We build small laboratory instruments to order, one to three at a time, for single laboratories. Several customers want a motor-driven bench pipetting arm on a post: it draws a sample from a hand-held vial and doses it into a cup carried on the arm.

1. Dose: up to 1 ml in one stroke, in steps of 0.1 µl or finer, within 1 percent at full volume.
2. A full stroke takes 40 s at most. Expect 50 full doses a working day.
3. No drop may stay hanging after a dose into the cup.
4. Cup: the 150 ml specimen cup with M60 × 2 neck, 77 mm high, up to 0.2 kg full, screwed on and off by hand.
5. Whatever draws from the vial is thrown away after a job and changed without tools. Nozzles are Luer slip (ISO 80369-7).
6. By hand, the operator raises the head 25 mm or more, swings it 80° or more each way, and sets its slope from 35° to 55° in steps of 10° or less. It must find its place at the cup again without aiming. Swung aside, it leaves 150 mm free under the nozzle.
7. The slope holds against 2 N m, and the cup's arm does not slip down the post when pressed with 50 N close to it.
8. It stands on 300 × 260 mm of bench at most, is never taller than 450 mm, and weighs under 2.5 kg. Some customers will bolt it down with M6 bolts.
9. It is wiped with alcohol. Splashes must not reach the electrics, and no electric lead may hang between base and head.
10. Supply: our 12 V, 1 A adapter with 5.5 × 2.1 mm plug. An emergency stop cuts the motor's supply directly.
11. Sixty a year, in lots of five to ten. Works cost €1,200 each at most; tooling €3,000 in all.
12. We have lathes, mills, saws, presses, a paint booth and assembly benches. Outside suppliers cast, mould, forge, cut and bend sheet, print plastics and metals, cut gears, wind springs, finish metal and make circuit boards.

---

**What the dose and the hands ask**

A piston in a 6.5 mm bore sweeps 33.2 µl per mm, so 1 ml needs about 30 mm of stroke, at 0.75 mm/s or faster. Liquid at 0.5 bar pushes back with 33.2 × 0.05 = 1.7 N, and stopper friction is about 5 N (estimate, to be tested). I design for 15 N working and 30 N peak.

The hand loads are larger: 2 N m on the slope, 50 N on the cup's arm. The full cup weighs 2 N.

**Choices that set the layout**

| Question | Taken | Also weighed | Why that loses |
|---|---|---|---|
| Measuring | piston in a throwaway syringe | air-cushion pipette | 1 ml of air warmed by 3 K grows 3/293 = 1 percent, the whole allowance |
| Into the cup | nozzle docks in a port; a tube ends low in the cup | nozzle held over the cup | a drop of up to about 47 µl can hang on it (estimate) |
| Drive | motor in line with the screw | motor beside the carriage | 16 + 10 + 3 = 29 mm wide, against 20 |
| Slope lock | toothed sector and plunger | friction clamp | two faces at 8 mm radius need 2000/(2 × 0.15 × 8) = 830 N across the fork |
| Base | 8 mm aluminium, 1.3 kg | 8 mm steel | 3.9 kg breaks the mass limit |
| Housings | printed nylon | injection moulding | moulds for post halves, shells and cover exceed the tooling limit |

**The syringe drive**

A 10 mm stepper with a 16:1 gearhead turns an M3 × 0.5 screw. One full step is 0.5/(20 × 16) = 1.6 µm, or 0.05 µl. At 1 mm/s the screw turns at 120 rpm and the motor at 1920 rpm.

The brass carriage is the nut and slides on two 2 mm ground rods. At 50 doses a day it travels 3 m, and 15 N on about 22 mm² of thread flank is 0.7 MPa, so a plain greased screw will do. The screw locks itself, so there is no brake. A short reversal after drawing takes up the backlash.

Two sprung rods pull the syringe's flange against the nose with about 34 N (estimate, to be tested). Pushing a slide 1.2 mm frees it, and a quarter turn lets it out.

**Docking without aiming**

A 4.5 mm dog screw runs in a window in the spindle. Above 14 mm of lift the post swivels; below that, a 4.6 mm gate lets it down only with the nozzle over the port. The gate's play is 0.05/9 × 97 mm = ±0.5 mm at the nozzle. A flared cradle takes up the rest. At assembly the port block slides 1.5 mm either way to match.

A Luer cone tapers 6 percent, so 0.06 mm of diameter moves the nozzle 1 mm along its axis. The port's seat therefore floats 1.5 mm either way on a spring. It presses with at least 1 N; 0.5 bar over the nozzle's whole 3.4 mm face gives 0.45 N.

**What each axis needs and gets**

| Axis | Needs | Gets |
|---|---|---|
| Piston | 15 N | 2π × 10 N mm × 0.25/0.5 = 31 N |
| Lift | about 0.25 kg, 2.5 N | thumb screw at 0.3 N m: 375 N × 0.15 = 56 N |
| Swivel | steady under a light touch | 56 N × 10 mm = 0.56 N m |
| Slope | 2 N m, or 167 N at the sector's 12 mm radius | one sector tooth loaded at its pitch line: 167 × 0.625/(3 × 0.87²/6) = 276 MPa at its root, below the yield of 42CrMo4, 900 MPa if quenched and tempered |
| Cup's arm | 50 N | M4 clamp at 1 N m: 1250 N × 0.15 = 188 N |

The teeth have 14.5° flanks. With tooth friction of 0.15, 167 × tan 6° = 18 N pushes the plunger out. Its stem, with about 310 N of side reactions at 0.1, resists with 31 N before the spring helps. The sector's 48-tooth pitch gives 7.5° steps.

The spindle runs in two bushes centred 91 mm apart. The pivot stands 306 mm above the bench, which leaves room for a hand and vial under the steepest nozzle.

**Pieces and how they are made**

| Pieces | Material | Process, and what it asks |
|---|---|---|
| Base plate | aluminium 5052 | laser-cut, tapped, powder-coated; flat outline |
| Socket, lower post, lock ring, spindle | aluminium 6061-T6 | turned from bar or tube; cross holes drilled or milled after |
| Drive frame, end block, bracket, collar | aluminium 6061-T6 | milled; bores that must line up share a set-up |
| Post halves, head shells, cover, cup fork, slide | PA12 | powder-printed; no draft, but bearing seats in the post are cut after |
| Post bushes, port block, tilt lever | acetal | turned or milled |
| Carriage, bearing nut, lock sleeve | brass | milled or turned; carriage and sleeve run against steel |
| Lead screw, release rods, nose ring | stainless 303 | turned |
| Tilt sector; lock plunger | 42CrMo4; stainless 420 | laser-cut and hobbed; turned and milled |
| Port seat | stainless 316 | turned; wetted |
| Lid, spout | polypropylene | turned from bar; the lid's neck is milled |

Syringe, nozzle, cup, tube, foot valve, gearmotor, bearings, display, keys and stop button are bought. Two crossed cuts, 1 mm wide and deep, notch the foot valve's rim.

**Leads, liquid and splashes**

One eight-core harness leaves the head under the pivot and runs down inside the spindle as a four-turn coil, which opens as the post lifts and swivels. It leaves through the socket's side, under a hood.

The control board, keys and supply socket sit behind the post, where the nozzle cannot swing. Their cover is one piece with a bonded display pane and no vent. The stop button's contact lies in the motor's 12 V rail.

In the head, silicone lacquer covers the sensor board, its plugs and the motor's seams and lead outlet. It must stay thin on the plugs, as the carriage's keel passes 0.6 mm above them.

The 1.5 mm bore tube holds about 160 mm × 1.77 µl = 0.28 ml and is primed before dosing. Its foot valve must keep it full while the nozzle is away. The open port stands 19 + 96 = 115 mm above the valve's end, so the valve must stay shut forward up to 11 mbar; one that does has still to be chosen.

**Building and servicing it**

1. Socket, lower post and control board go on the plate; then lock ring and cup's arm go over the post, and the upper bush into its top.
2. The head is built round the drive frame, its electrics are lacquered, and it is closed between its shells.
3. The head goes between the post halves. Epoxy round the lock sleeve sets while a gauge holds the locked head at 46°.
4. The spindle drops into the post and the keeper screw goes in.
5. The port is aligned, the lid and tube are fitted, and the dose is calibrated by weighing water.

The guide rods are bonded only in the frame, so the end block pulls off and the drive comes apart.

**Check against the brief**

1. Volume: met. Thirty mm would give 995 µl, 0.5 percent short, so the piston travels 30.5 mm: 30.14 mm for 30.14 × 33.18 = 1000 µl, and 0.36 mm for the reversal. Another 0.5 mm is spare before the hard stop. Step: met, 0.05 µl. Accuracy: to be tested; 0.03 mm on a new barrel's bore uses up the 1 percent, so each lot of barrels has to be gauged and calibrated.
2. Stroke time: met, 30.5 s. Wear at 50 doses a day: to be tested.
3. Hanging drop: met at the valve, not shown at the nozzle, which may lift one off the port's seal; a draw-back has to be worked out. A valve that ended 2 mm above the floor would be covered only after about 3 ml, and could keep a drop in an empty cup. So it stands on the floor, which lies 20 + 77 − 1 = 96 mm below the arm's top: the tube reaches down 86 mm and the valve is 10 mm long. The dose runs out through the notches in its rim. The tube is cut 1 mm longer still and bows, to reach the floor of a cup 1 mm deeper too.
4. Cup: it fits, but taking it off is to be tested. With the arm at its top, the cup can drop 77 mm before it meets the plate, and needs all 77 mm to pass the valve; the tube's soft end must bend aside. That leaves no gap, so the lower post must grow; 450 − 387 = 63 mm of height are free. Set lower, the arm must be raised first.
5. Luer slip: met, syringe and nozzle have the 6 percent cone. Tool-free change: met. A stopper that stays on the plunger is pulled off by hand. Port and tube stay and need rinsing between samples.
6. Movements: met, with 30 mm, 90° each way, and locks from 31° to 61°. Free height: met, over 180 mm at the steepest slope. Docking: to be tested; the slope must first be set back to 46°. One notch off, the nozzle would miss the port by 142 × sin 7.5° = 19 mm, so a groove over the head's top runs on over the fork's cheeks at 46°. One notch off, its parts stand 1 mm apart along the head and 1.9 mm in height. There is no vial holder, and in a hand-held vessel the nozzle must touch the wall to shed its drop.
7. Slope and arm: to be tested. The sector's tooth and the arm's clamp hold by calculation, but both locks rely on friction, and the strength of the printed post halves that carry the slope lock is not worked out, and must be before release.
8. Footprint: met, 270 × 230 mm. The cup's arm overhangs by 48 mm when turned sideways and by 58 mm when turned to the back. Height: met, 387 mm raised and steep. Mass: about 2.0 kg, to be weighed. M6 holes: met. Unbolted and raised, it tips at about 19.6 × 101/387 = 5 N sideways at the top, and sooner with the full cup swung to that side. Even with the 0.9 kg above the plate, full cup included, all reckoned 130 mm out and 387 mm up, the centre of mass lies 53 mm out and 162 mm up; it then stands a tilt of 16°, where IEC 61010-1 asks 10°. The manual must tell whoever does not bolt it down to steady the post with one hand while the other sets the head. The hazard stays open: we have to ask the buyer whether every arm can be bolted down or may weigh more, as ballast up to the 2.5 kg limit gives only 24.5 × 101/387 = 6 N.
9. Leads: met, the harness runs inside the post. Splashes: missed at the motor's shaft. The head's front shell is whole, as a window at the motor or a sight slot at the carriage would let them in. Behind the slots for lever, slide and lock, the lacquer covers board, plugs and motor case, which makes repair harder. But the gearhead's shaft turns, and no lacquer can close the 0.5 mm between its nose and the hub, near the lever's slot. A seal that fits there and does not brake the motor has to be worked out. In the base, the cover's edge and the supply socket have no seal in the model; if splashes get past them in a test, they need gaskets. Alcohol: to be tested.
10. Supply and stop: met, 2 W of the adapter's 12 W.
11. Sixty a year: met; no housing needs a mould. Cost and tooling: not costed; both must be priced against €1,200 and €3,000 before release, the port seal's mould included. Printed housings, hand-set axes, bar-turned parts and bought syringes serve both.
12. Shop: met; every process is in the house or at the listed suppliers.

One more weak spot: the syringe clamp's 34 N is only 10 percent above the drive's calculated 31 N. A slicker screw could lift the clamp at a stall, so stiffer springs or a lower motor current must be settled before release.

To the buyer: the model that follows does not yet have the seal at the motor's shaft, the longer lower post, a foot valve chosen to keep the tube full, or the draw-back at the nozzle. We will not release it before these are settled.

design.py (build123d, millimetres) builds the pieces and their assembly, and ends with product, the parts list, where each made piece names the folder of its shop programs. Its other words: bodies: what moves as one, the first standing still; joins: how the copies of a body hold; joints: a tree, each at 0 in the pose drawn; after: joints that move first; holds_by: the pair that keeps a setting, or hand, or load; flexible: thin and springy; stops: copies that meet at the end of a range; couples: gears, screws, belts and cables; followers: pushed along until they touch; springs: their two ends; cables: drawn only; order: each copy with the way it comes from, and how far; show: about six seconds of the product at work; comes_out: pulls right out; along: threaded on before the wire is fixed; tube: a soft hose that may be pinched shut; slings: cloth or cord fast to two bodies; in_place: wound, tied or threaded where it sits; carries: the load of its use; yearly: how many are made in a year; spec: the ratings, loads, sizes and flows of such a product; turn: leaves its place by turning; drives: what moves each axis; tools: tool points with their payload; tolerances: datums, sizes and fits that matter, by piece. Part 1 of 3:

FILE: design.py
"""Post-mounted pipetting arm: a motor-driven 1 ml syringe on a lifting, swivelling post, over a port and cup on a bracket."""

import functools
import math

from build123d import *


X, Y, Z = Vector(1, 0, 0), Vector(0, 1, 0), Vector(0, 0, 1)
UP = (Align.CENTER, Align.CENTER, Align.MIN)
DOWN = (Align.CENTER, Align.CENTER, Align.MAX)
SIDES = (-1, 1)
PITCH = {1.6: 0.35, 2: 0.4, 2.5: 0.45, 3: 0.5, 4: 0.7, 5: 0.8, 6: 1}  # ISO 261 coarse
CLEAR = {2: 2.4, 3: 3.4, 4: 4.5, 6: 6.6}  # ISO 273 medium
INSERT_D, INSERT_L = 4, 4  # M3 heat-set insert
PRESS, BOND = 0.02, 0.05  # a hole is so much under a pressed dowel, and over a bonded rod
LEAD_IN = 0.3
COUNTERBORE = 6.2  # for an M3 cap head
HARNESS_D, COIL_R, COIL_PITCH, COIL_TOP, COIL_TURNS = 2, 5.5, 24, 188, 4

# Base
FOOT_D, FOOT_H = 16, 3
PLATE_X, PLATE_W, PLATE_T, PLATE_R, PLATE_EDGE = (-165, 105), 230, 8, 14, 0.5
FEET = [(x, s * (PLATE_W / 2 - PLATE_R)) for x in (PLATE_X[0] + PLATE_R, PLATE_X[1] - PLATE_R) for s in SIDES]
BENCH_HOLES, ACCESS_D = [(x, y - math.copysign(FOOT_D, y)) for x, y in FEET], 20  # for M6 bolts; under the post, for the harness
DECK = FOOT_H + PLATE_T
HOUSING_X, HOUSING_W, HOUSING_H, HOUSING_WALL, HOUSING_R = (33, 98), 132, 44, 2, (10, 40)  # behind the post, where the nozzle never comes, and inside the cup's circle
HOUSING_SCREWS, NICHE_W, LEDGE_T = [(x, s * y) for x, y in ((HOUSING_X[0] + 4, 49), (HOUSING_X[1] - 4, 19)) for s in SIDES], 7.5, 3.6
HOOD_W, HOOD_H, HOOD_PLAY, HARNESS_SLOT = 18, 19.5, 0.4, 3
BOARD_X, BOARD_L, BOARD_W, BOARD_T, STANDOFF_H, STUD_L = 63, 84, 36, 1.6, 6, 4
KEYS, KEY_PITCH, KEYS_Y = ("less key", "more key", "draw key", "dispense key"), 19, -35
KEYS_AT = [(BOARD_X + sx * KEY_PITCH / 2, KEYS_Y + sy * KEY_PITCH / 2) for sx, sy in ((-1, -1), (-1, 1), (1, 1), (1, -1))]
STOP_AT, JACK_H = (BOARD_X, 50), 27
DISPLAY_AT, DISPLAY_WINDOW, DISPLAY_POST_D, DISPLAY_POST_H = (BOARD_X, 5), (31, 17), 5, 5
PANE, PANE_T, PANE_R, PANE_PLAY = (41, 27), 1, 2, 0.4
BOARD_HOLES = [(sx * (BOARD_W / 2 - 4.5), sy * (BOARD_L / 2 - 4.5)) for sx in SIDES for sy in SIDES]
BOARD_TOP = DECK + STANDOFF_H + BOARD_T
PLUGS = {"supply": (0, 37, 0, 2), "stop": (13.5, 21, 90, 2), "harness": (13.5, 0, 90, 8), "display": (13.5, -17, 90, 4), "keys": (0, -37, 0, 8)}  # x, y on the board, turn, poles
SOCKET_FLANGE, SOCKET_FLANGE_T, SOCKET_D, SOCKET_H, SOCKET_BORE, SOCKET_PCD = 62, 4, 44, 58, 30.25, 53
SOCKET_SCREWS = [(SOCKET_PCD / 2 * math.cos(math.radians(a)), SOCKET_PCD / 2 * math.sin(math.radians(a))) for a in range(45, 360, 90)]
POST_SCREWS, CABLE_HOLE_H, CABLE_HOLE = (14, 36), 10.5, 11  # above the plate; the hole passes the harness's plug
CABLE_BUSH_L, CABLE_BUSH_GRIP, GLUE_GAP = 10.5, 0.1, 0.2
POST_TRIM = 1  # the post's holes are so much wider, so that it can be turned to bring the port under the nozzle

# Lower post, with the lift and swivel inside it
POST_D = 30
POST_BORE, POST_L, BUSH_SEAT, LOWER_SEAT, LOWER_BUSH_Z = 22, 177, 24, 23.5, 81
BUSH_GROOVES, BUSH_GROOVE_D, BUSH_GROOVE_W = (6, 11), 24.6, 1.5  # below the top; the upper bush sets into them
POST_TOP = DECK + POST_L
BUSH_FIT, BUSH_BORE, BUSH_L, BUSH_FLANGE, BUSH_FLANGE_T = 0.1, 20.2, 16, 31.5, 1.5  # pressed in, the bore closes by the fit
WIPER_CORD, WIPER_GROOVE, WIPER_Z = 1, 21.7, (-3.3, -2)
SEAM = POST_TOP + BUSH_FLANGE_T
LIFT, SWIVEL = 30, 90
LOCK_Z, KEEPER_Z = 100, 62
KEEPER_D, KEEPER_L, DOG_D, DOG_L = 6, 10, 4.5, 4  # DIN 922
GATE_W, GATE_LIFT, GATE_FLARE, GATE_R = 4.6, 14, 2, 1.6  # the post swivels only above this lift
HOME_PIN_D, HOME_PIN_L, HOME_PIN_DROP = 3, 6, 1  # below the bracket's top
SLACKEN = 180  # degrees that free a clamp screw
RING_D, RING_H, RING_BORE = 42, 14, 30.4
PAD_HEAD, PAD_STEM, PAD_L, PAD_HEAD_L, PAD_SEAT = 5, 4, 4.7, 1.3, 1.9
SPINDLE_D, SPINDLE_BORE, SPINDLE_Z = 20, 16, (25, 230)
SPINDLE_SCREWS = (198, 221)
FERRULE_BORE, FERRULE_L = 13.4, 3.5
SPINDLE_WINDOW = (KEEPER_Z - DOG_D / 2 - LIFT, KEEPER_Z + DOG_D / 2 - GATE_LIFT)

# Upper post; heights from the pivot
PIVOT_X, PIVOT_Z = 2, 306
TILT, TILT_RANGE = 46, (30, 62)  # each stop lies a degree beyond the last detent
POST_ROWS = [(SEAM - PIVOT_Z, 15.5, 15.5, 2), (-80, 15.3, 15.7, 2.2), (-40, 15, 16, 2.7), (-10, 14.9, 16, 2.8), (22, 14.8, 16, 2.8)]  # z, half depth, half width, fullness
FORK_W, CHEEK_X, SHOULDER_Z, CHEEK_PEAK, CHEEK_BACK = 21.4, (-10, 12.5), -32, 8.5, 16
FORK_PLAY = 0.5
CABLE_WAY_D, CABLE_WAY_TOP = 18, -28
CABLE_BAY, CABLE_BAY_W, CABLE_BAY_R = [(0, -17), (12, -30), (12, -50), (7, -72), (0, -72)], 10, 9  # at the steepest tilt the harness turns down in it on R7
SPINDLE_BOND = 0.4  # the front half's seat is so much wider than the spindle, and is filled with epoxy
CLAMP_GAP, CLAMP_GAP_TOP, SPINDLE_SCREW_Y = 0.6, -56, 11.8  # the back half stands off the front one, so that its screws draw it onto the spindle
FORK_SCREW, FORK_DOWELS, FORK_DOWEL_FIT = (10.3, -22.3), [(12.2, -17.4), (-12, -68)], 0.05
TRUNNION_D, TRUNNION_L, TRUNNION_END = 5, 10, 13.6
PIVOT_BUSH_D, PIVOT_BUSH_L, PIVOT_FLANGE, PIVOT_FLANGE_T = 7, 3.2, 9, 0.5
PIVOT_PLAY, PIVOT_SEAT_L = 0.05, PIVOT_BUSH_L + 0.2  # the bushes bear 0.7 degrees; their seats, cut with the dowel holes, stray by 0.3
DRAG_CORD = 2  # O-rings on the trunnions centre the head and brake it
STOP_PIN_D, STOP_PIN_L, STOP_PIN_R, STOP_PIN_END = 3, 10, 9, 13
PIN_D = 2  # spring pins

# Tilt lock; distances from the pivot along the knob's axis
LOCK_SLOPE = 38  # below the horizontal
MODULE, TEETH, PRESSURE = 0.5, 48, 14.5  # no backlash; steep flanks, so that friction keeps the plunger in under load
SECTOR_R = MODULE * TEETH / 2
SECTOR_T, SECTOR_SPAN, SECTOR_TOP, SECTOR_X = 3, 28, -3.4, (-9, 5)
SECTOR_PINS = [(-6.3, -5.8), (0.8, -5.8)]
LOCK_TIP = SECTOR_R - MODULE
LOCK_HEAD_D, LOCK_HEAD_T, LOCK_HEAD_END, LOCK_STEM_D, LOCK_END = 8.8, 3.6, 14.4, 5, 26.5
LOCK_BORE, LOCK_SEAT = 3.5, 15.5  # for the spring
LOCK_PLAY, LOCK_SLOT = 0.04, LOCK_HEAD_T + 0.25  # the stem alone guides the plunger; the slot only keeps it from turning
SLEEVE_D, SLEEVE_FLATS, SLEEVE_NECK, SLEEVE_SLOT_END = 10, 8, 6.6, 16.4
SLEEVE_GAP = 0.4  # filled with epoxy in both halves, which sets while a gauge holds the locked head at its working angle; the back half's seat is waxed, so that it comes off
LOCK_TRAVEL = SLEEVE_SLOT_END - LOCK_HEAD_END
SLEEVE_AT = (13.4, 18, 20.5, 27)  # front, shoulder, thread, end
KNOB_THREAD, KNOB_PITCH = 8, 0.75
KNOB_D, KNOB_AT, KNOB_FLOOR, KNOB_R = 11, (21.5, 32), 30, 3.5
BOSS = [(10, 19, 24), (SLEEVE_AT[2], 12, 20)]  # distance, height, width; its flanks run into the cheeks and carry the lock's load
LOCK_SPRING_D, LOCK_SPRING_WIRE = 3.3, 0.5

# Head; x along it from the pivot toward the tail, z square to it
HEAD_W = 20
HEAD_TOP, TAIL_BOTTOM, BELLY, TAIL_END, WALL, HEAD_EDGE = 8, -7, 13, 54, 1.5, 1.2
INNER = HEAD_W / 2 - WALL
FLOOR = WALL - BELLY
NOSE_ROWS = [(-80, 20, -12.6, 7), (-69.5, 24, -13.6, 11), (-68.5, 24, -13.6, 11.3), (-66, 19.6, -12.8, 10.4)]  # x, width, bottom, top
NOSE = NOSE_ROWS[0][0]
TOP_SCREW, LUG_R = (-64, 9), 2.7
NOSE_SCREW, BLOCK_SCREW, TAIL_SCREW = (-77.5, -9.5), (-20, -1), (34.5, -2.6)
SHELL_THREAD = 4.2
SUNK_HEAD = 3.8  # ISO 7046 M2
MARK_X, MARK_W = 14.5, 1  # a groove over head and cheeks, in one line at the working slope
GRIP_X, GRIP_W, GRIP_TOP, GRIP_GROOVES = (-8, 14), 15, 10.5, (-2.2, 0, 2.2)
LEVER_SLOT_END, LEVER_STOP = 15, 5.8
RELIEF_D, RELIEF_L, RELIEF_HOLE, RELIEF_AT, RELIEF_SLOPE = 3.3, 4, 3, (-24.6, 0, -12.3), 60

# Piston drive
STROKE, OVERRUN, LEAD, SCREW_D = 30.5, (1, 0.5), 0.5, 3  # 30.14 for 1 ml, and the reversal; spare at the nose and at the tail
END_BLOCK_T, END_BLOCK_Z = 5, (FLOOR + 0.2, 5.5)
CARRIAGE_L, CARRIAGE_W, CARRIAGE_Z, KEEL_W, KEEL_Z = 12, 16, (-4.6, 5.3), 7, -7.2
CARRIAGE_X = NOSE + END_BLOCK_T + OVERRUN[0]
MAGNET_D, MAGNET_H, MAGNET_AT, MAGNET_SEAT = 3, 2, 3, 3.1
RETAINER_T, RETAINER_D, RETAINER_HOLE, RETAINER_THREAD = 1, 9.8, 5.6, 4.6
RETAINER_SCREWS = [(s * 3.6, -4.4) for s in SIDES]
FRAME_FRONT = CARRIAGE_X + CARRIAGE_L + STROKE + OVERRUN[1] + 2 + RETAINER_T
FRAME_END, FRAME_Z, BLOCK_END, BLOCK_BOTTOM = 38, (-4.5, 6.3), -18, -8.7
CHANNEL_X, CHANNEL_W, CHANNEL_FLOOR = -17.5, 7, -3.3
POCKET_X, POCKET_W, CORNER_R = (3.8, 19), 9.2, 1.6
CLEVIS_X, CLEVIS_W, CLEVIS_BOTTOM, SLOT_X = (-9, 3.5), 8.6, -7.8, -11
RAIL_TOP, RAIL_GAP, REBATE, CABLE_GROOVE = -0.3, 10.4, (6.4, 5.1), (6, -7.6)
BEARING_D, BEARING_W, BEARING_FIT = 7, 3, 0.01  # 683; both rings are slip fits, so that the balls keep their play and take no fitting load
BEARING_SEAT = 2 * BEARING_W + 0.03  # the retainer stops on the frame, short of clamping the outer rings
SHAFT_WAY_D, SHAFT_WAY_L = 6.4, 13
GUIDES, GUIDE_D, GUIDE_L, GUIDE_SEAT = [(s * 5.6, 2.5) for s in SIDES], 2, 56, 5
GUIDE_X = FRAME_FRONT + GUIDE_SEAT - GUIDE_L  # the end block stands on the rods' ends
CENTRE_HOLE, SCREW_KEY, SCREW_KEY_L = 1.9, 1.5, 1.5
SCREW_TIP, SCREW_COLLAR, SCREW_COLLAR_L, JOURNAL_END, SCREW_TAIL, TAIL_D, TAIL_TAP = -68.5, 4.2, 1.5, -22.2, -16.5, 2.5, 6.3
NUT_RELIEF_D, NUT_RELIEF_L = 2.7, 1.2  # passes the thread's run-out
NUT_X, HUB_X, SHAFT_D, HUB_STEP, HUB_D = (FRAME_FRONT + 2 * BEARING_W, -12.5), (9, 18.5), 4.2, 13.3, 5.4
HEX, HEX_PLAY, HEX_L, HEX_FLOAT = 2, 0.05, 4, 0.3  # the drive shaft floats in two sockets, between the ends of lead screw and motor shaft, and takes up 0.3 of offset
SHAFT_X = (NUT_X[1] - HEX_L + HEX_FLOAT, HUB_X[0] + HEX_L - HEX_FLOAT)
SET_SCREW_X, SET_SCREW_D, SET_SCREW_L = 15.8, 1.6, 2
MOTOR_X, MOTOR_D, GEARHEAD_L, MOTOR_L, MOTOR_SHAFT_D, MOTOR_SHAFT_L, FLAT = 21, 10, 13, 16, 2, 8, 0.25
MOTOR_THREAD, MOTOR_PITCH, MOTOR_NOSE = 6, 0.5, 2
HEAD_BOARD_X, HEAD_BOARD_W, HEAD_BOARD_T = (-74.8, -31), 16.6, 0.8
HEAD_PLUGS = {"harness": (-33.9, 0, 8), "motor": (-54, 1, 4)}  # x, y, poles
HALL_X = (CARRIAGE_X + MAGNET_AT - 1, CARRIAGE_X + MAGNET_AT + STROKE + 1)

# Tilt lever and syringe release
LEVER_AT, LEVER_LEAN, LEVER_L, LEVER_T, LEVER_W, LEVER_SWING = (8.4, 3.4), 18, 22.5, 6, 8.6, 10
LEVER_GAP, LEVER_CROTCH, LEVER_FOOT_TOP, LEVER_TOE, LEVER_HEEL = 4.7, 5.2, -8.1, -112, -42
RODS, ROD_D, ROD_END, STUD_D, ROD_STUD_L = [(s * 6.4, -6.7) for s in SIDES], 2, 10, 1.6, 3.8  # two nuts hold the clamp plate, so that the drive comes apart
RELEASE, RELEASE_BACK = 1.2, 1.1  # forward, and room to fall back without a syringe
SLIDE_X, SLIDE_Z, SLIDE_W = (3, 32), (-10, TAIL_BOTTOM - 0.2), 12
SLIDE_TAB = [(22, -13.5), (31.5, -16.5)]
PRONG_Y, PRONG_END, PRONG_TOP = (4.7, 8.2), 11.5, -4.8
HOOK_X, WING_END, WING_W, WING_GAP, WING_Z = (14.5, 17.5), 20.5, 8.6, 4.5, (-5.7, -4.7)
RELEASE_SPRING_D, RELEASE_SPRING_WIRE = 3.7, 0.6
NOSE_RING_D, NOSE_RING_L, NOSE_RECESS, NOSE_SPIGOT, NOSE_BORE = 15, 3.6, 0.6, 8, 6.2
CLAMP_T, CLAMP_R, CLAMP_EAR = 2, 8.4, 2.8

# Syringe
BARREL_X = NOSE - NOSE_RING_L + NOSE_RECESS
BARREL_D, BARREL_BORE, BARREL_L, FLANGE_D, FLANGE_FLATS, FLANGE_T = 8.3, 6.5, 46.2, 13, 8.5, 1.5
FLANGE_R, FLANGE_PLAY, BEAD_BORE = 1.2, 0.2, 6.2  # a bead in the barrel's mouth keeps the stopper in it
LUER_D, LUER_L, LUER_TAPER, LUER_GRIP = 3.98, 7.5, 0.06, 5.3  # ISO 80369-7 slip cone and socket
CLAMP_X = BARREL_X - FLANGE_T
STOPPER_L, STOPPER_CONE, BUTTON_D, BUTTON_NECK, BUTTON_L = 7, 0.3, 4, 3, 2
BARREL_FLOOR = BARREL_X - BARREL_L + 0.9
PLUNGER_END = BARREL_FLOOR + STOPPER_L - 0.1  # the stroke ends with the stopper pressed on the barrel's floor, which backs it while the button snaps in
PLUNGER_D, PLUNGER_BORE, PLUNGER_DEPTH, WAIST_D, WAIST_X = 6, 3.4, 32.5, 4.8, (-113, -111.5)
SPIGOT_D, SPIGOT_PITCH, SPIGOT_L, UNDERCUT_D, UNDERCUT_L = 5, 0.5, 6, 4.3, 0.9
PLUNGER_X = CARRIAGE_X + SPIGOT_L
PLUNGER_TAP, NUT_FACE = SPIGOT_L + 0.4, SPIGOT_L + 1.2
BREATHER_D, BREATHER_AT = 1, (SPIGOT_L + NUT_FACE) / 2
NOZZLE_X, NOZZLE_END, NOZZLE_D, NOZZLE_HUB = BARREL_X - BARREL_L - LUER_L + LUER_GRIP, -142, 3.4, 5.9

# Bracket; heights from its top
BRACKET_Z, BRACKET_DROP = 185, 55
BRACKET_H, BRACKET_W, BRACKET_RING, SLIP_BORE, BRACKET_EDGE = 11, 20, 36, 30.5, 1
VEE_DEPTH = HOME_PIN_DROP + HOME_PIN_D / math.sqrt(2)  # a 90 degree notch that meets the home pin
COLLAR_D, COLLAR_BORE, COLLAR_H, LUG_X, LUG_Y, SLIT_X = 35, 30.2, 12, (-5.5, 8.5), -24.8, (0.1, 1.9)
CLAMP_SCREW_Y, CLAMP_SEAT, CLAMP_BORE = -19.8, 4.6, 7.4
BACK_PAD, COLLAR_SCREWS, COLLAR_SEAT, BLIND_THREAD = (18, 25), [(s * 4.5, 20.5) for s in SIDES], 6, 6.8
PEG_X, PEG = -60, [(2.5, 0), (1.9, 4.5), (1, 5), (0.6, 8.5)]  # radius, height
PEG_SPIGOT, PEG_SPIGOT_L = 3, 4
STEPS = [(-120, -90, 36, -4.5, 0), (-125, -85, 44, -7.5, -4.5), (-96, -82, 44, -9.5, -7.5)]  # x from, x to, width, bottom, top
STEP_LEAN = 35  # of their ends toward the post
FORK_END, FORK_GAP, RAIL_W, NECK_PLAY = -108, 27, 31.4, 0.25
ARM_UNDER, ARM_PLAY, WEB_W, WEB_SEAT, WEB_SCREWS = -6, 0.2, 24, -8.5, [(-103.5, s * 6.3) for s in SIDES]
NECK_SIDE, JAW_BOTTOM = FORK_GAP / 2 - NECK_PLAY, -12.5  # the back prong is a deep jaw, to which the lid's neck is screwed
PORT_X, PORT_H, PORT_W, PORT_R = (-111.5, -89.5), 22, 13, 8
PORT_SCREWS, PORT_TRIM = (-99, -93), 1.5  # the block is slid so far either way to meet the nozzle
TUBE_D, TUBE_BORE, TUBE_X, TUBE_Y, TUBE_FOOT = 3, 1.5, -116.5, 9.5, -86  # the foot valve stands on the cup's floor; the tube is cut 1 mm longer, and bows
ARCH_Z, ARCH_R, ARCH_TURN, LOOP_R = 31, 8, 158, 5
GUIDE_TUBE_D, BEAD_D, BEAD_STEP, BEAD_GAP, BEADS = 4.7, 5.8, 3.3, 1.85, 4
GUIDE_SPIGOT_L = 9
LID_SCREWS, LID_SCREW_THREAD = [(TUBE_X + s * 5.2, (JAW_BOTTOM + STEPS[1][4]) / 2) for s in SIDES], 8

# Sprung seat in the port; depths along the nozzle's axis from its end
PORT_BORE, BORE_FLOOR, CRADLE_D, NOTCH_FLOOR, NOTCH_FLARE = 6, 16.5, 6.1, 2, 20
SEAL_D, SEAL_BORE, SEAL_T = 4, 1.8, 2
SEAL_BOSS_D, SEAL_BOSS_H = 2.9, 0.3  # stands through the seat's lip, and carries the nozzle
SEAL_GROOVE_D, SEAL_GROOVE = 4.4, (0.25, 1.55)  # the pinched rim spreads in it, and the bore stays open
LIP_BORE, FUNNEL_H, FUNNEL_ANGLE = 3, 0.5, 120  # the funnel leads the nozzle's rim onto the seal; the spring sets the squeeze
FUNNEL_FLARE = math.tan(math.radians(FUNNEL_ANGLE / 2))
FUNNEL_D = NOZZLE_D + 2 * FUNNEL_H * FUNNEL_FLARE
SEAT_D, SEAT_ENDS, SEAT_TRAVEL, SEAT_POCKET, SEAT_FLOOR = 5.9, (-FUNNEL_H, 13), 1.5, 4.2, 10.5
PORT_SPRING_D, PORT_SPRING_WIRE = 3.8, 0.35
ELBOW_AT, ELBOW_TIP, ELBOW_SLOT, BARB = 8, 0.5, 3.2, (2.7, 6.5)
ELBOW_THREAD = SEAT_D / 2 - ELBOW_TIP + 0.3  # no deeper, so that a wall stays under the tap drill's point
DRAIN_D, DRAIN_AT = 1.5, 15

# Cup and lid; heights from the cup's rim
CUP_X, CUP_Z = -130, -20
CUP_TOP, CUP_FOOT, CUP_H, CUP_WALL = 59, 45, 77, 1
LID_D, LID_SKIRT, LID_TOP, LID_R = 66, -7.5, 6.5, 4
LID_RIM = [(LID_D / 2, -0.5), (LID_D / 2 - 1, 1), (LID_D / 2 - 3, 1.8)]  # the ledge from the rim in to the crown: radius, height
LID_THREAD, LID_PITCH, LID_RELIEF, LID_RELIEF_D, LID_ROOM, LID_ROOM_H = 60, 2, 3.15, 60.4, 50, 3  # M60 x 2 screw neck
SPOUT_X = -19.5
SPOUT = [(5.8, LID_TOP), (3.8, 23.7), (1.8, 24.2), (0.9, 31.3)]  # radius, height
SPOUT_SPIGOT, SPOUT_SPIGOT_L, SPOUT_BORE, SPOUT_BORE_TOP, VENT_D, PLASTIC_PRESS = 8, 6, 5, 21, 1, 0.1
NECK_X, NECK_TOP, NECK_TREAD = (-8, FORK_END - CUP_X - 0.3), 17.8, 2.5
NECK_GROOVES = [(bottom - CUP_Z - 0.3, STEPS[1][4] - CUP_Z) for bottom in (STEPS[1][3], JAW_BOTTOM)]  # front and back
GUIDE_H = ARCH_Z - CUP_Z - NECK_TOP

# Catalogue: 16 mm stop button, 12 mm key, M12 supply socket, thumb screw, 1.3 inch display, foot valve
STOP_D, STOP_COLLAR, STOP_COLLAR_H, STOP_HEAD, STOP_HEAD_H, STOP_RISE, STOP_TRAVEL, STOP_BODY_L, STOP_DEEP = 16, 20, 5, 30, 14, 27, 4, 9.5, 28
KEY_D, KEY_HEAD, KEY_HEAD_H, KEY_BUTTON, KEY_TRAVEL, KEY_THREAD_L, KEY_DEEP = 12, 14, 1.5, 9, 1.5, 12, 18
JACK_D, JACK_FLANGE, JACK_FLATS, JACK_L = 12, 13.8, 11, 14
THUMB_L, THUMB_HEAD, THUMB_K, THUMB_H, THUMB_COLLAR = 10, 16, 3.5, 9.5, 8
DISPLAY_BOARD, DISPLAY_GLASS, DISPLAY_HOLES = (35.4, 33.5, 1.2), (34.5, 23, 1.5), [(sx * 15.2, sy * 14.25) for sx in SIDES for sy in SIDES]
VALVE_D, VALVE_L, VALVE_NOTCH = 6, 10, 1
INLET_PLUG_H = 9.8  # JST XH, mated


def polar(r, angle, about=(0, 0)):
    return about[0] + r * math.cos(math.radians(angle)), about[1] + r * math.sin(math.radians(angle))


def along(at, way, x_dir=None):
    """A place with its z axis along way."""
    way = Vector(way)
    return Location(Plane(origin=at, z_dir=way, x_dir=x_dir or (Z if abs(way.Z) < 0.5 else X)))


def block(x, y, z, mode=Mode.ADD):
    """A box between limits."""
    with Locations((min(x), min(y), min(z))):
        Box(abs(x[1] - x[0]), abs(y[1] - y[0]), abs(z[1] - z[0]), align=(Align.MIN,) * 3, mode=mode)


def both(width):
    return -width / 2, width / 2


def hole(at, way, d, depth, point=False, mode=Mode.SUBTRACT):
    """A hole that starts at at; point adds the drill's 118 degree cone."""
    with Locations(along(at, way)):
        Cylinder(d / 2, depth, align=UP, mode=mode)
    if point:
        with Locations(along(Vector(at) + Vector(way) * depth, way)):
            Cone(d / 2, 0, 0.3 * d, align=UP, mode=mode)


def lead_in(at, way, d):
    """A 45 degree chamfer at a hole's mouth."""
    with Locations(along(at, way)):
        Cone(d / 2 + LEAD_IN, d / 2 - LEAD_IN, 2 * LEAD_IN, align=UP, mode=Mode.SUBTRACT)


def tapped(at, way, d, depth):
    """A blind thread, drilled three pitches deeper."""
    hole(at, way, d, depth)
    hole(at, way, d - PITCH[d], depth + 3 * PITCH[d], point=True)


def outline(points, plane=Plane.XZ, radii=None):
    """A polygon; radii rounds the corners with these indices."""
    with BuildSketch(plane) as sketch:
        turn = sum(a[0] * b[1] - a[1] * b[0] for a, b in zip(points, [*points[1:], points[0]]))
        Polygon(*(points if turn > 0 else points[::-1]), align=None)
        for k, r in (radii or {}).items():
            fillet(sketch.vertices().sort_by_distance((*points[k], 0))[0], r)
    return sketch.sketch


def turned(points, radii=None):
    """A piece revolved from (radius, z) points."""
    with BuildPart() as piece:
        revolve(outline(points, radii=radii), Axis.Z)
    return piece.part


def tube_profile(d, bore, z0, z1, c):
    """A ring's section, its four edges broken by c."""
    a, b = bore / 2, d / 2
    return [(a + c, z0), (b - c, z0), (b, z0 + c), (b, z1 - c), (b - c, z1), (a + c, z1), (a, z1 - c), (a, z0 + c)]


HEAD = Location((PIVOT_X, 0, PIVOT_Z), (0, -TILT, 0))
FORK = Location((0, 0, PIVOT_Z))
LOCK_WAY = Vector(math.cos(math.radians(LOCK_SLOPE)), 0, -math.sin(math.radians(LOCK_SLOPE)))
LOCK_IN_FORK = along((PIVOT_X, 0, 0), LOCK_WAY, Y)
LOCK = FORK * LOCK_IN_FORK
LOCK_ANGLE = -LOCK_SLOPE - TILT  # where the lock plunger lies, seen from the head
RELIEF_WAY = X.rotate(Axis.Y, RELIEF_SLOPE)
BRACKET = Location((0, 0, BRACKET_Z))
CUP = BRACKET * Location((CUP_X, 0, CUP_Z))
PORT = HEAD * along((NOZZLE_END, 0, 0), -X)  # z into the port, x square to it and upward
PORT_IN_BRACKET = BRACKET.inverse() * PORT
PANEL = DECK + HOUSING_H


# ---------------------------------------------------------------- base

def rounded_plan(x, width, radius):
    with BuildSketch() as plan:
        with Locations((sum(x) / 2, 0)):
            RectangleRounded(x[1] - x[0], width, radius)
    return plan.sketch


def plate_outline():
    with BuildSketch() as sketch:
        add(rounded_plan(PLATE_X, PLATE_W, PLATE_R))
        Circle(ACCESS_D / 2, mode=Mode.SUBTRACT)
        with Locations(*BENCH_HOLES):
            Circle(CLEAR[6] / 2, mode=Mode.SUBTRACT)
    return sketch.sketch


def make_base_plate():
    with BuildPart() as plate:
        extrude(plate_outline(), PLATE_T)
        chamfer([edge for face in plate.faces().filter_by(Axis.Z) for edge in face.outer_wire().edges()], PLATE_EDGE)
        lead_in((0, 0, 0), Z, ACCESS_D)
        lead_in((0, 0, PLATE_T), -Z, ACCESS_D)
        for points, d in ((SOCKET_SCREWS, 4), (HOUSING_SCREWS, 3), ([(BOARD_X + x, y) for x, y in BOARD_HOLES], 3)):
            with Locations(*points):
                Hole(d / 2)
    return plate.part


def niches(width, floor):
    """Recesses in the walls, down which a driver reaches the cover's screws."""
    with BuildSketch(Plane.XY.offset(floor)) as sketch:
        with Locations(*((x + math.copysign(5, x - BOARD_X), y) for x, y in HOUSING_SCREWS)):
            SlotCenterToCenter(10, width)
    return sketch.sketch


def housing_plan(inset):
    x0, x1, y = HOUSING_X[0] + inset, HOUSING_X[1] - inset, HOUSING_W / 2 - inset
    near, far = (r - inset for r in HOUSING_R)
    return outline([(x0, -y), (x1, -y), (x1, y), (x0, y)], Plane.XY, {0: near, 1: far, 2: far, 3: near})


def arch(width, bottom, top):
    """A section across the harness's way from the post to the board."""
    return outline([(-width / 2, bottom), (width / 2, bottom), (width / 2, top), (-width / 2, top)], Plane.YZ, {2: width / 2 - 0.5, 3: width / 2 - 0.5})


def pane_outline(grow, plane=Plane.XY):
    with BuildSketch(plane) as sketch:
        RectangleRounded(PANE[0] + 2 * grow, PANE[1] + 2 * grow, PANE_R + grow)
    return sketch.sketch


def make_board_cover():  # one piece, with no seam or vent that a spill could enter
    w, panel = HOUSING_WALL, Plane((*DISPLAY_AT, HOUSING_H), X, Z)
    with BuildPart() as room:
        extrude(housing_plan(w), HOUSING_H - w)
        fillet(room.edges().group_by(Axis.Z)[-1], 3)
        extrude(niches(NICHE_W + 2 * w, 0), HOUSING_H, mode=Mode.SUBTRACT)
    with BuildPart() as hood:  # roofs the harness from the post's socket on
        extrude(arch(HOOD_W, SOCKET_FLANGE_T + HOOD_PLAY, HOOD_H), HOUSING_X[0])
        extrude(arch(HOOD_W - 2 * w, 0, HOOD_H - w), HOUSING_X[0], mode=Mode.SUBTRACT)
        hole((0, 0, 0), Z, SOCKET_D + 2 * HOOD_PLAY, HOOD_H)
    with BuildPart() as cover:
        extrude(housing_plan(0), HOUSING_H)
        fillet(cover.edges().group_by(Axis.Z)[-1], 3 + w)
        add(room.part, mode=Mode.SUBTRACT)
        add(hood.part)
        extrude(arch(HARNESS_SLOT, 0, CABLE_HOLE_H + HARNESS_SLOT / 2), HOUSING_X[0] + w, mode=Mode.SUBTRACT)
        extrude(niches(NICHE_W, LEDGE_T), HOUSING_H, mode=Mode.SUBTRACT)
        for x, y in HOUSING_SCREWS:
            hole((x, y, 0), Z, CLEAR[3], LEDGE_T)
        for (x, y), d in [(STOP_AT, STOP_D + 0.3), *((at, KEY_D + 0.3) for at in KEYS_AT)]:  # the buttons seal their holes from the front
            hole((x, y, HOUSING_H), -Z, d, w)
        with BuildSketch(Plane.YZ.offset(HOUSING_X[1])):  # two flats keep the supply socket from turning
            with Locations((0, JACK_H)):
                Circle(JACK_D / 2 + 0.15)
                Rectangle(JACK_FLATS + 0.3, 2 * JACK_D, mode=Mode.INTERSECT)
        extrude(amount=-w, mode=Mode.SUBTRACT)
        extrude(pane_outline(PANE_PLAY + w, panel), PANE_T)  # a raised bezel round the pane
        extrude(pane_outline(PANE_PLAY, panel), PANE_T, mode=Mode.SUBTRACT)
        with Locations(panel):  # a well down to the display's glass
            Box(DISPLAY_WINDOW[0] + 2 * w, DISPLAY_WINDOW[1] + 2 * w, w + DISPLAY_POST_H - DISPLAY_GLASS[2] - 0.3, align=DOWN)
            Box(*DISPLAY_WINDOW, w + DISPLAY_POST_H, align=DOWN, mode=Mode.SUBTRACT)
        for x, y in DISPLAY_HOLES:
            foot = (DISPLAY_AT[0] + x, DISPLAY_AT[1] + y, HOUSING_H - w - DISPLAY_POST_H)
            hole(foot, Z, DISPLAY_POST_D, DISPLAY_POST_H, mode=Mode.ADD)
            hole(foot, Z, 1.8, DISPLAY_POST_H + 1)
    return cover.part


def make_display_pane():  # bonded all round on a 5 mm lap
    with BuildPart() as pane:
        extrude(pane_outline(0), PANE_T)
    return pane.part


def socket_profile():
    r, b = SOCKET_D / 2, SOCKET_BORE / 2
    f = SOCKET_FLANGE / 2
    return [(b, 0), (f, 0), (f, SOCKET_FLANGE_T - 0.5), (f - 0.5, SOCKET_FLANGE_T), (r, SOCKET_FLANGE_T), (r, SOCKET_H - 0.5), (r - 0.5, SOCKET_H), (b + 0.8, SOCKET_H), (b, SOCKET_H - 0.8)]


def make_post_socket():
    with BuildPart() as socket:
        revolve(outline(socket_profile(), radii={4: 0.4}), Axis.Z)
        with Locations(*SOCKET_SCREWS):
            Hole(CLEAR[4] / 2)
        for z in POST_SCREWS:
            hole((0, 0, z), -X, 5, SOCKET_D)
        hole((0, 0, KEEPER_Z - DECK), Y, KEEPER_D, SOCKET_D)
        hole((0, 0, CABLE_HOLE_H), X, CABLE_HOLE, SOCKET_D)
    return socket.part


def liner_profile(d, bore, length, fit):
    """A flanged liner with soft mouths that keeps the harness off a metal edge."""
    b, r = bore / 2, (d + fit) / 2
    return [(b + 0.4, -length), (r - 0.3, -length), (r, 0.6 - length), (r, 0), (d / 2 + 0.8, 0), (d / 2 + 0.8, 1), (b + 0.6, 1), (b, 0.4), (b, 0.4 - length)]


def cable_bush_profile():
    return liner_profile(CABLE_HOLE, RELIEF_HOLE, CABLE_BUSH_L, CABLE_BUSH_GRIP)


def make_cable_bush():
    with BuildPart() as bush:
        revolve(outline(cable_bush_profile()), Axis.Z)
        block((0, CABLE_HOLE), both(HARNESS_D), both(4 * CABLE_BUSH_L), Mode.SUBTRACT)  # goes over the harness from the side
    return bush.part


def make_control_board():
    with BuildPart() as board:
        with BuildSketch():
            RectangleRounded(BOARD_W, BOARD_L, 2)
            with Locations(*BOARD_HOLES):
                Circle(1.6, mode=Mode.SUBTRACT)
        extrude(amount=BOARD_T)
    return board.part


# ---------------------------------------------------------------- lower post, lift and swivel

def post_profile():
    b, s, low, r, shoulder = POST_BORE / 2, BUSH_SEAT / 2, LOWER_SEAT / 2, POST_D / 2, LOWER_BUSH_Z - DECK
    return [(b + 0.5, 0), (r - 0.5, 0), (r, 0.5), (r, POST_L - 0.5), (r - 0.5, POST_L), (s + 0.5, POST_L), (s, POST_L - 0.5),
            (s, shoulder + BUSH_L + 1), (low, shoulder + BUSH_L), (low, shoulder), (b, shoulder), (b, 0.5)]


def make_lower_post():
    with BuildPart() as post:
        revolve(outline(post_profile()), Axis.Z)
        for depth in BUSH_GROOVES:
            hole((0, 0, POST_L - depth), -Z, BUSH_GROOVE_D, BUSH_GROOVE_W)
        hole((0, 0, CABLE_HOLE_H), X, CABLE_HOLE + POST_TRIM, POST_D)
        hole((0, 0, KEEPER_Z - DECK), Y, KEEPER_D + POST_TRIM, POST_D)
        hole((0, -POST_D, LOCK_Z - DECK), Y, PAD_STEM + 0.2, 2 * POST_D)
        hole((0, POST_D / 2, LOCK_Z - DECK), -Y, PAD_HEAD + 0.2, PAD_SEAT, point=True)  # keeps the lock pad from falling in
        hole((0, 0, BRACKET_Z - HOME_PIN_DROP - DECK), Y, HOME_PIN_D - PRESS, POST_D)
    return post.part


def upper_bush_profile():
    b, r, f = BUSH_BORE / 2, (BUSH_SEAT + BUSH_FIT) / 2, BUSH_FLANGE / 2
    return [(b, -BUSH_L), (r - 0.5, -BUSH_L), (r, 1 - BUSH_L), (r, 0), (f, 0), (f, BUSH_FLANGE_T), (b + 0.6, BUSH_FLANGE_T), (b, BUSH_FLANGE_T - 0.6)]


def make_upper_bush():
    with BuildPart() as bush:
        revolve(outline(upper_bush_profile()), Axis.Z)
        hole((0, 0, WIPER_Z[0]), Z, WIPER_GROOVE, WIPER_Z[1] - WIPER_Z[0])
    return bush.part


def lower_bush_profile():
    return tube_profile(LOWER_SEAT + BUSH_FIT, BUSH_BORE, 0, BUSH_L, 0.5)


def make_lower_bush():
    return turned(lower_bush_profile())


def make_lock_ring():
    with BuildPart() as ring:
        revolve(outline(tube_profile(RING_D, RING_BORE, *both(RING_H), 0.6)), Axis.Z)
        hole((0, -RING_D, 0), Y, 4, 2 * RING_D)
    return ring.part


def pad_profile():
    s, h, k = PAD_STEM / 2, PAD_HEAD / 2, PAD_L - PAD_HEAD_L
    return [(0, 0), (s - 0.3, 0), (s, 0.3), (s, k), (h, k), (h, PAD_L), (0, PAD_L)]


def make_lock_pad():
    return turned(pad_profile())


def gate_points():
    """The slot above the spindle's window, with a flared mouth: it takes the keeper screw only when the nozzle is over the port."""
    w, mouth, top = GATE_W / 2, SPINDLE_WINDOW[1] - SPINDLE_Z[0], KEEPER_Z + DOG_D / 2 + 1 - SPINDLE_Z[0]
    side = [(w + GATE_FLARE, mouth - 4), (w + GATE_FLARE, mouth), (w, mouth + GATE_FLARE), (w, top)]
    return [*side, *((-x, z) for x, z in side[::-1])]


def make_spindle():
    foot, top = SPINDLE_Z
    with BuildPart() as spindle:
        revolve(outline(tube_profile(SPINDLE_D, SPINDLE_BORE, 0, top - foot, 0.6)), Axis.Z)
        block(both(2 * SPINDLE_D), (-DOG_D / 2, SPINDLE_D), [z - foot for z in SPINDLE_WINDOW], Mode.SUBTRACT)  # its edges end lift and swivel
        extrude(outline(gate_points(), radii={3: GATE_R, 4: GATE_R}), SPINDLE_D, dir=Y, mode=Mode.SUBTRACT)
        for z in SPINDLE_SCREWS:
            hole((0, -SPINDLE_D, z - foot), Y, 3.2, 2 * SPINDLE_D)
    return spindle.part


def make_spindle_ferrule():
    return turned(liner_profile(SPINDLE_BORE, FERRULE_BORE, FERRULE_L, -GLUE_GAP))


# ---------------------------------------------------------------- upper post and tilt lock

def post_section(z, depth, width, fullness, side):
    """Half of the post's section: round at the foot, fuller toward the fork."""
    def reach(a):
        return (abs(math.cos(a) / depth) ** fullness + abs(math.sin(a) / width) ** fullness) ** (-1 / fullness)
    turns = [k * math.pi / 16 for k in range(17)]
    points = [Vector(reach(a) * math.cos(a), side * reach(a) * math.sin(a) * (0 < a < math.pi), z) for a in turns]
    return Face(Wire([Edge.make_spline(points, [Y * side, -Y * side], parameters=turns), Edge.make_line(points[-1], points[0])]))


def fork_floor():
    """The room that the head sweeps between the cheeks."""
    low, high = TILT_RANGE
    r, pivot = BELLY + FORK_PLAY, (PIVOT_X, 0)
    front = polar(r, high - 90, pivot)
    back = polar(r, low - 90 + math.degrees(math.acos((FORK_PLAY - SLIDE_Z[0]) / r)), pivot)
    return [polar(-70, high, front), front, back, polar(20, low, back), (32, 30), (-22, 30)]


def upper_post_half(side):
    out, inside = Y * side, FORK_W / 2
    top_line = lambda x: (x, (x - PIVOT_X) * math.tan(math.radians(TILT)) + HEAD_TOP / math.cos(math.radians(TILT)))
    shoulder = (CHEEK_X[0], SHOULDER_Z)
    above = [shoulder, top_line(CHEEK_X[0]), top_line(CHEEK_PEAK), (CHEEK_X[1], CHEEK_BACK), (CHEEK_X[1], 2), (22, 7), (22, 30), (-22, 30), polar(-17, TILT, shoulder)]
    with BuildPart() as boss:
        for distance, height, width in BOSS:
            with BuildSketch(Plane.XY.offset(distance)):
                Ellipse(width / 2, height / 2)
        loft(ruled=True)
        block((0, -side * 20), both(40), (0, 40), Mode.SUBTRACT)
    with BuildPart() as seat:
        hole((0, 0, SLEEVE_AT[0] - 3), Z, SLEEVE_D + SLEEVE_GAP, SLEEVE_AT[1] - SLEEVE_AT[0] + 3, mode=Mode.ADD)
        block(both(20), both(SLEEVE_FLATS + SLEEVE_GAP), (0, 40), Mode.INTERSECT)
        hole((0, 0, SLEEVE_AT[0]), Z, SLEEVE_NECK + SLEEVE_GAP, 10, mode=Mode.ADD)
    with BuildPart() as half:
        add(Solid.make_loft([post_section(*row, side).outer_wire() for row in POST_ROWS]))
        add(LOCK_IN_FORK * boss.part)
        extrude(outline(fork_floor()), inside, both=True, mode=Mode.SUBTRACT)
        extrude(outline(above, radii={2: 3, 3: 2.5, 4: 2}), 20, both=True, mode=Mode.SUBTRACT)
        mark = polar(math.hypot(MARK_X, HEAD_TOP), TILT + math.degrees(math.atan2(HEAD_TOP, MARK_X)), (PIVOT_X, 0))
        hole((mark[0], side * inside, mark[1]), out, MARK_W, 20)
        foot = SEAM - PIVOT_Z
        hole((0, 0, foot), Z, SPINDLE_D + (SPINDLE_BOND if side < 0 else 0), SPINDLE_Z[1] - SEAM)
        if side > 0:
            block(both(40), (0, CLAMP_GAP), (foot, CLAMP_GAP_TOP), Mode.SUBTRACT)
        hole((0, 0, foot), Z, CABLE_WAY_D, CABLE_WAY_TOP - foot)
        extrude(outline(CABLE_BAY, radii={1: CABLE_BAY_R, 2: CABLE_BAY_R}), CABLE_BAY_W / 2, both=True, mode=Mode.SUBTRACT)
        add(LOCK_IN_FORK * seat.part, mode=Mode.SUBTRACT)
        hole((PIVOT_X, side * inside, 0), out, PIVOT_BUSH_D + BOND, PIVOT_SEAT_L)
        screws = [(0, z - PIVOT_Z, SPINDLE_SCREW_Y) for z in SPINDLE_SCREWS] + [(*FORK_SCREW, 6)]
        for x, z, seat_y in screws:
            if side < 0:
                hole((x, 0, z), out, INSERT_D, (SPINDLE_D + SPINDLE_BOND) / 2 + INSERT_L if x == 0 else INSERT_L + 2)
            else:
                hole((x, 0, z), out, CLEAR[3], 20)
                hole((x, seat_y, z), out, COUNTERBORE, 20)
        for x, z in FORK_DOWELS:
            hole((x, 0, z), out, STOP_PIN_D + side * FORK_DOWEL_FIT, STOP_PIN_L / 2 + 0.3, point=True)
        short = math.degrees(0.3 / STOP_PIN_R)
        ends = (TILT_RANGE[0] + short, TILT, TILT_RANGE[1] - short)
        with BuildSketch(Plane.XZ.offset(-side * inside)):  # the stop pin's groove
            SlotArc(Edge.make_three_point_arc(*(polar(-STOP_PIN_R, a, (PIVOT_X, 0)) for a in ends)), STOP_PIN_D + 0.6)
        extrude(amount=STOP_PIN_END + 0.5 - inside, dir=out, mode=Mode.SUBTRACT)
    return half.part


def make_upper_post_front():
    return upper_post_half(-1)


def make_upper_post_back():
    return upper_post_half(1)


def pivot_bush_profile():
    b, r, f = (TRUNNION_D + PIVOT_PLAY) / 2, PIVOT_BUSH_D / 2, PIVOT_FLANGE / 2
    return [(b, LEAD_IN - PIVOT_FLANGE_T), (b + LEAD_IN, -PIVOT_FLANGE_T), (f, -PIVOT_FLANGE_T), (f, 0), (r, 0), (r, PIVOT_BUSH_L - 0.4), (r - 0.3, PIVOT_BUSH_L), (b, PIVOT_BUSH_L)]


def make_pivot_bush():
    return turned(pivot_bush_profile())


def sleeve_profile():
    front, shoulder, thread, end = SLEEVE_AT
    b, r, n, t = LOCK_STEM_D / 2, SLEEVE_D / 2, SLEEVE_NECK / 2, KNOB_THREAD / 2
    return [(b, front), (r, front), (r, shoulder), (n, shoulder), (n, thread), (t, thread), (t, end - 0.6), (t - 0.6, end), (b, end)]


def make_lock_sleeve():
    with BuildPart() as sleeve:
        revolve(outline(sleeve_profile()), Axis.Z)
        block(both(20), both(SLEEVE_FLATS), (0, 40), Mode.INTERSECT)
        block(both(20), both(LOCK_SLOT), (0, SLEEVE_SLOT_END), Mode.SUBTRACT)  # keeps the plunger's teeth in line
    return sleeve.part


def lock_plunger_profile():
    h, s, b = LOCK_HEAD_D / 2, (LOCK_STEM_D - LOCK_PLAY) / 2, LOCK_BORE / 2
    return [(0, LOCK_TIP), (h, LOCK_TIP), (h, LOCK_HEAD_END), (s, LOCK_HEAD_END), (s, LOCK_END - 0.3), (s - 0.3, LOCK_END), (b, LOCK_END), (b, LOCK_SEAT), (0, LOCK_SEAT)]


def make_lock_plunger():
    pitch, slope = math.pi * MODULE, math.tan(math.radians(PRESSURE))
    gap = [(s * (pitch / 4 - depth * slope), SECTOR_R + depth) for s, depth in ((-1, -MODULE), (1, -MODULE), (1, 1.25 * MODULE), (-1, 1.25 * MODULE))]
    with BuildPart() as plunger:
        revolve(outline(lock_plunger_profile()), Axis.Z)
        for s in SIDES:
            block(both(20), (s * LOCK_HEAD_T / 2, s * 10), (0, LOCK_HEAD_END + 0.2), Mode.SUBTRACT)
            extrude(outline([(y + s * pitch / 2, z) for y, z in gap], Plane.YZ), 10, both=True, mode=Mode.SUBTRACT)
    return plunger.part


def make_preload_knob():
    mouth, end = KNOB_AT
    r, t, core = KNOB_D / 2, KNOB_THREAD / 2, (KNOB_THREAD - KNOB_PITCH) / 2
    thread_end = KNOB_FLOOR - 2 * KNOB_PITCH
    return turned([(t, mouth), (r, mouth), (r, end), (0, end), (0, KNOB_FLOOR), (core, KNOB_FLOOR), (core, thread_end), (t, thread_end)], {2: KNOB_R})


def coil(d, wire, length):
    """A compression spring as fitted."""
    with BuildPart() as spring:
        Cylinder(d / 2, length, align=UP)
        Hole(d / 2 - wire)
    return spring.part


def make_lock_spring():
    return coil(LOCK_SPRING_D, LOCK_SPRING_WIRE, KNOB_FLOOR - LOCK_SEAT)


def sector_blank():
    """The sector before hobbing; the middle tooth gap lies on +x."""
    def own(x, z):
        return polar(math.hypot(x, z), math.degrees(math.atan2(z, x)) - LOCK_ANGLE)
    tip = SECTOR_R + MODULE
    with BuildSketch() as blank:
        with BuildLine():
            ThreePointArc(polar(tip, -SECTOR_SPAN), (tip, 0), polar(tip, SECTOR_SPAN))
            Polyline(polar(tip, SECTOR_SPAN), polar(tip - 2, SECTOR_SPAN), own(SECTOR_X[1], SECTOR_TOP), own(SECTOR_X[0], SECTOR_TOP),
                     own(SECTOR_X[0], -6.4), polar(tip - 1.5, -SECTOR_SPAN - 12), polar(tip - 1.5, -SECTOR_SPAN), polar(tip, -SECTOR_SPAN))
        make_face()
    return blank.sketch, [own(*p) for p in SECTOR_PINS]

def make_tilt_sector():
    blank, pins = sector_blank()
    base, root = SECTOR_R * math.cos(math.radians(PRESSURE)), SECTOR_R - 1.25 * MODULE
    involute = lambda r: math.tan(math.acos(base / r)) - math.acos(base / r)
    half_gap = lambda r: math.degrees(math.pi * MODULE / 4 / SECTOR_R + involute(r) - involute(SECTOR_R))
    radii = (base, SECTOR_R, SECTOR_R + 1.2 * MODULE)
    with BuildSketch() as gap:
        with BuildLine():
            for s in SIDES:
                ThreePointArc(*(polar(r, s * half_gap(r)) for r in radii))
            Line(*(polar(radii[2], s * half_gap(radii[2])) for s in SIDES))
            Polyline(*(polar(r, s * half_gap(base)) for r, s in ((base, -1), (root, -1), (root, 1), (base, 1))))
        make_face()
    with BuildPart() as sector:
        with BuildSketch():
            add(blank)
            with PolarLocations(0, 9, -4 * 360 / TEETH, 9 * 360 / TEETH):
                add(gap.sketch, mode=Mode.SUBTRACT)
            with Locations(*pins):
                Circle(PIN_D / 2, mode=Mode.SUBTRACT)
        extrude(amount=SECTOR_T)
    return sector.part


# ---------------------------------------------------------------- head

def head_outline(inset):
    r, tail = BELLY - inset, TAIL_BOTTOM + inset
    front, top, end, bend = NOSE_ROWS[1][0], HEAD_TOP - inset, TAIL_END - inset, math.sqrt(r * r - tail * tail)
    with BuildSketch(Plane.XZ) as side:
        with BuildLine():
            Polyline((0, -r), (front, -r), (front, top), (end, top), (end, tail), (bend, tail))
            RadiusArc((bend, tail), (0, -r), r)
        make_face()
        if not inset:
            fillet(side.vertices().group_by(Axis.X)[-1], 1.5)
    return side.sketch


@functools.cache
def head_case():
    """Both shells in one, before they are parted."""
    with BuildPart() as case:
        extrude(head_outline(0), HEAD_W / 2, both=True)
        fillet([e for e in case.edges() if abs(e.center().Y) > INNER and e.center().X > NOSE_ROWS[1][0] + 1], HEAD_EDGE)
        for x, width, bottom, top in NOSE_ROWS:
            with BuildSketch(Plane.YZ.offset(x)):
                with Locations((0, (top + bottom) / 2)):
                    RectangleRounded(width, top - bottom, 1.6)
        loft(ruled=True)
        hole((TOP_SCREW[0], -HEAD_W / 2, TOP_SCREW[1]), Y, 2 * LUG_R, HEAD_W, mode=Mode.ADD)
        g0, g1 = GRIP_X
        extrude(outline([(g0, HEAD_TOP - 0.5), (g0 + 3, GRIP_TOP), (g1 - 5, GRIP_TOP), (g1, HEAD_TOP - 0.5)]), GRIP_W / 2, both=True)  # ribbed thumb rest
        for x in GRIP_GROOVES:
            hole((x, -GRIP_W, GRIP_TOP), Y, 1.2, 2 * GRIP_W)
        block((-75, -71), both(5), (7.9, 12), Mode.SUBTRACT)  # nail notch on the nose

        extrude(head_outline(WALL), INNER, both=True, mode=Mode.SUBTRACT)
        block((NOSE + END_BLOCK_T, -60), both(2 * INNER), (FLOOR, HEAD_TOP - WALL), Mode.SUBTRACT)
        block((NOSE, -60), both(2 * INNER), (FLOOR, END_BLOCK_Z[1] + 0.2), Mode.SUBTRACT)
        pushed = LEVER_SWING - LEVER_LEAN
        face = polar(-LEVER_T / 2, pushed, LEVER_AT)
        slot = [(face[0] - 1.2, face[1]), (LEVER_SLOT_END, face[1]), (LEVER_SLOT_END, 20), *(polar(r, 90 + pushed, face) for r in (16, LEVER_STOP))]
        extrude(outline(slot), LEVER_W / 2 + 0.3, both=True, mode=Mode.SUBTRACT)  # the lip of its front end stops the tilt lever
        stop = SLIDE_X[0] - RELEASE
        block((stop, PRONG_END + RELEASE_BACK), both(2 * INNER), (-20, 0), Mode.SUBTRACT)  # release slide
        block((PRONG_END, HOOK_X[1] + RELEASE_BACK), both(6.4), (-20, 0), Mode.SUBTRACT)
        block((PRONG_END, WING_END + RELEASE_BACK), both(WING_W + 0.6), (WING_Z[0] - 0.1, 0), Mode.SUBTRACT)
        block((-9, stop), both(SLEEVE_D + 0.8), (-20, 0), Mode.SUBTRACT)  # sector and lock
        hole(Vector(RELIEF_AT) - RELIEF_WAY * RELIEF_L, RELIEF_WAY, RELIEF_HOLE, 2 * RELIEF_L)  # pinches the harness's sleeve
        board_top = FLOOR + HEAD_BOARD_T + 0.3
        for s in SIDES:
            block((stop - 1.5, stop), (s * (SLEEVE_D + 0.8) / 2, s * INNER), (FLOOR - 0.5, -8.9))  # the slide's stop
            for x in (-68, -44):  # ledges over the head board
                block((x - 3, x + 3), (s * 7, s * INNER), (board_top, board_top + 1))
            block((HEAD_BOARD_X[1] + 0.2, HEAD_BOARD_X[1] + 1.4), (s * 6.6, s * INNER), (FLOOR, board_top))
        for x, d in ((0, TRUNNION_D + 2 * DRAG_CORD + 0.2), (-STOP_PIN_R, STOP_PIN_D)):
            hole((x, -HEAD_W, 0), Y, d + 0.4, 2 * HEAD_W)
    return case.part


def head_shell(side):
    out = Y * side
    with BuildPart() as shell:
        add(head_case())
        block((-100, 100), (0, -side * 20), both(60), Mode.SUBTRACT)
        hole((MARK_X, side * 6, HEAD_TOP), out, MARK_W, HEAD_W)  # slope mark
        for x, z in (NOSE_SCREW, BLOCK_SCREW, TAIL_SCREW, TOP_SCREW)[:3 if side > 0 else 4]:
            hole((x, 0, z), out, 2.2, HEAD_W)
            hole((x, side * HEAD_W / 2, z), out, SUNK_HEAD, 3)
            with Locations(along((x, side * HEAD_W / 2, z), -out)):
                Cone(SUNK_HEAD / 2, 0.9, 1, align=UP, mode=Mode.SUBTRACT)
        if side < 0:
            lock = polar(LOCK_TIP - 0.5, LOCK_ANGLE)
            block((lock[0] - LOCK_HEAD_T / 2 - 0.6, lock[0] + LOCK_HEAD_T / 2 + 0.8), (0, -HEAD_W), (-20, lock[1]), Mode.SUBTRACT)  # passes the lock plunger as the head goes into the fork
        else:
            hole((TOP_SCREW[0], 0, TOP_SCREW[1]), out, 3, 7)  # M2 insert
            under = HEAD_TOP - WALL
            for x in ((MOTOR_X + 3, 50), (-56, -36)):  # lips that set the shells flush
                block(x, (0, 2), (under - 1, under))
                block(x, (-1.5, 0), (under - 1, under - 0.2))
    return shell.part


def make_head_shell_front():
    return head_shell(-1)


def make_head_shell_back():
    return head_shell(1)


def plan(x, width, radius, z):
    """A rounded rectangle about the head's centre line, at height z."""
    with BuildSketch(Plane.XY.offset(z)) as sketch:
        with Locations((sum(x) / 2, 0)):
            RectangleRounded(x[1] - x[0], width, radius)
    return sketch.sketch
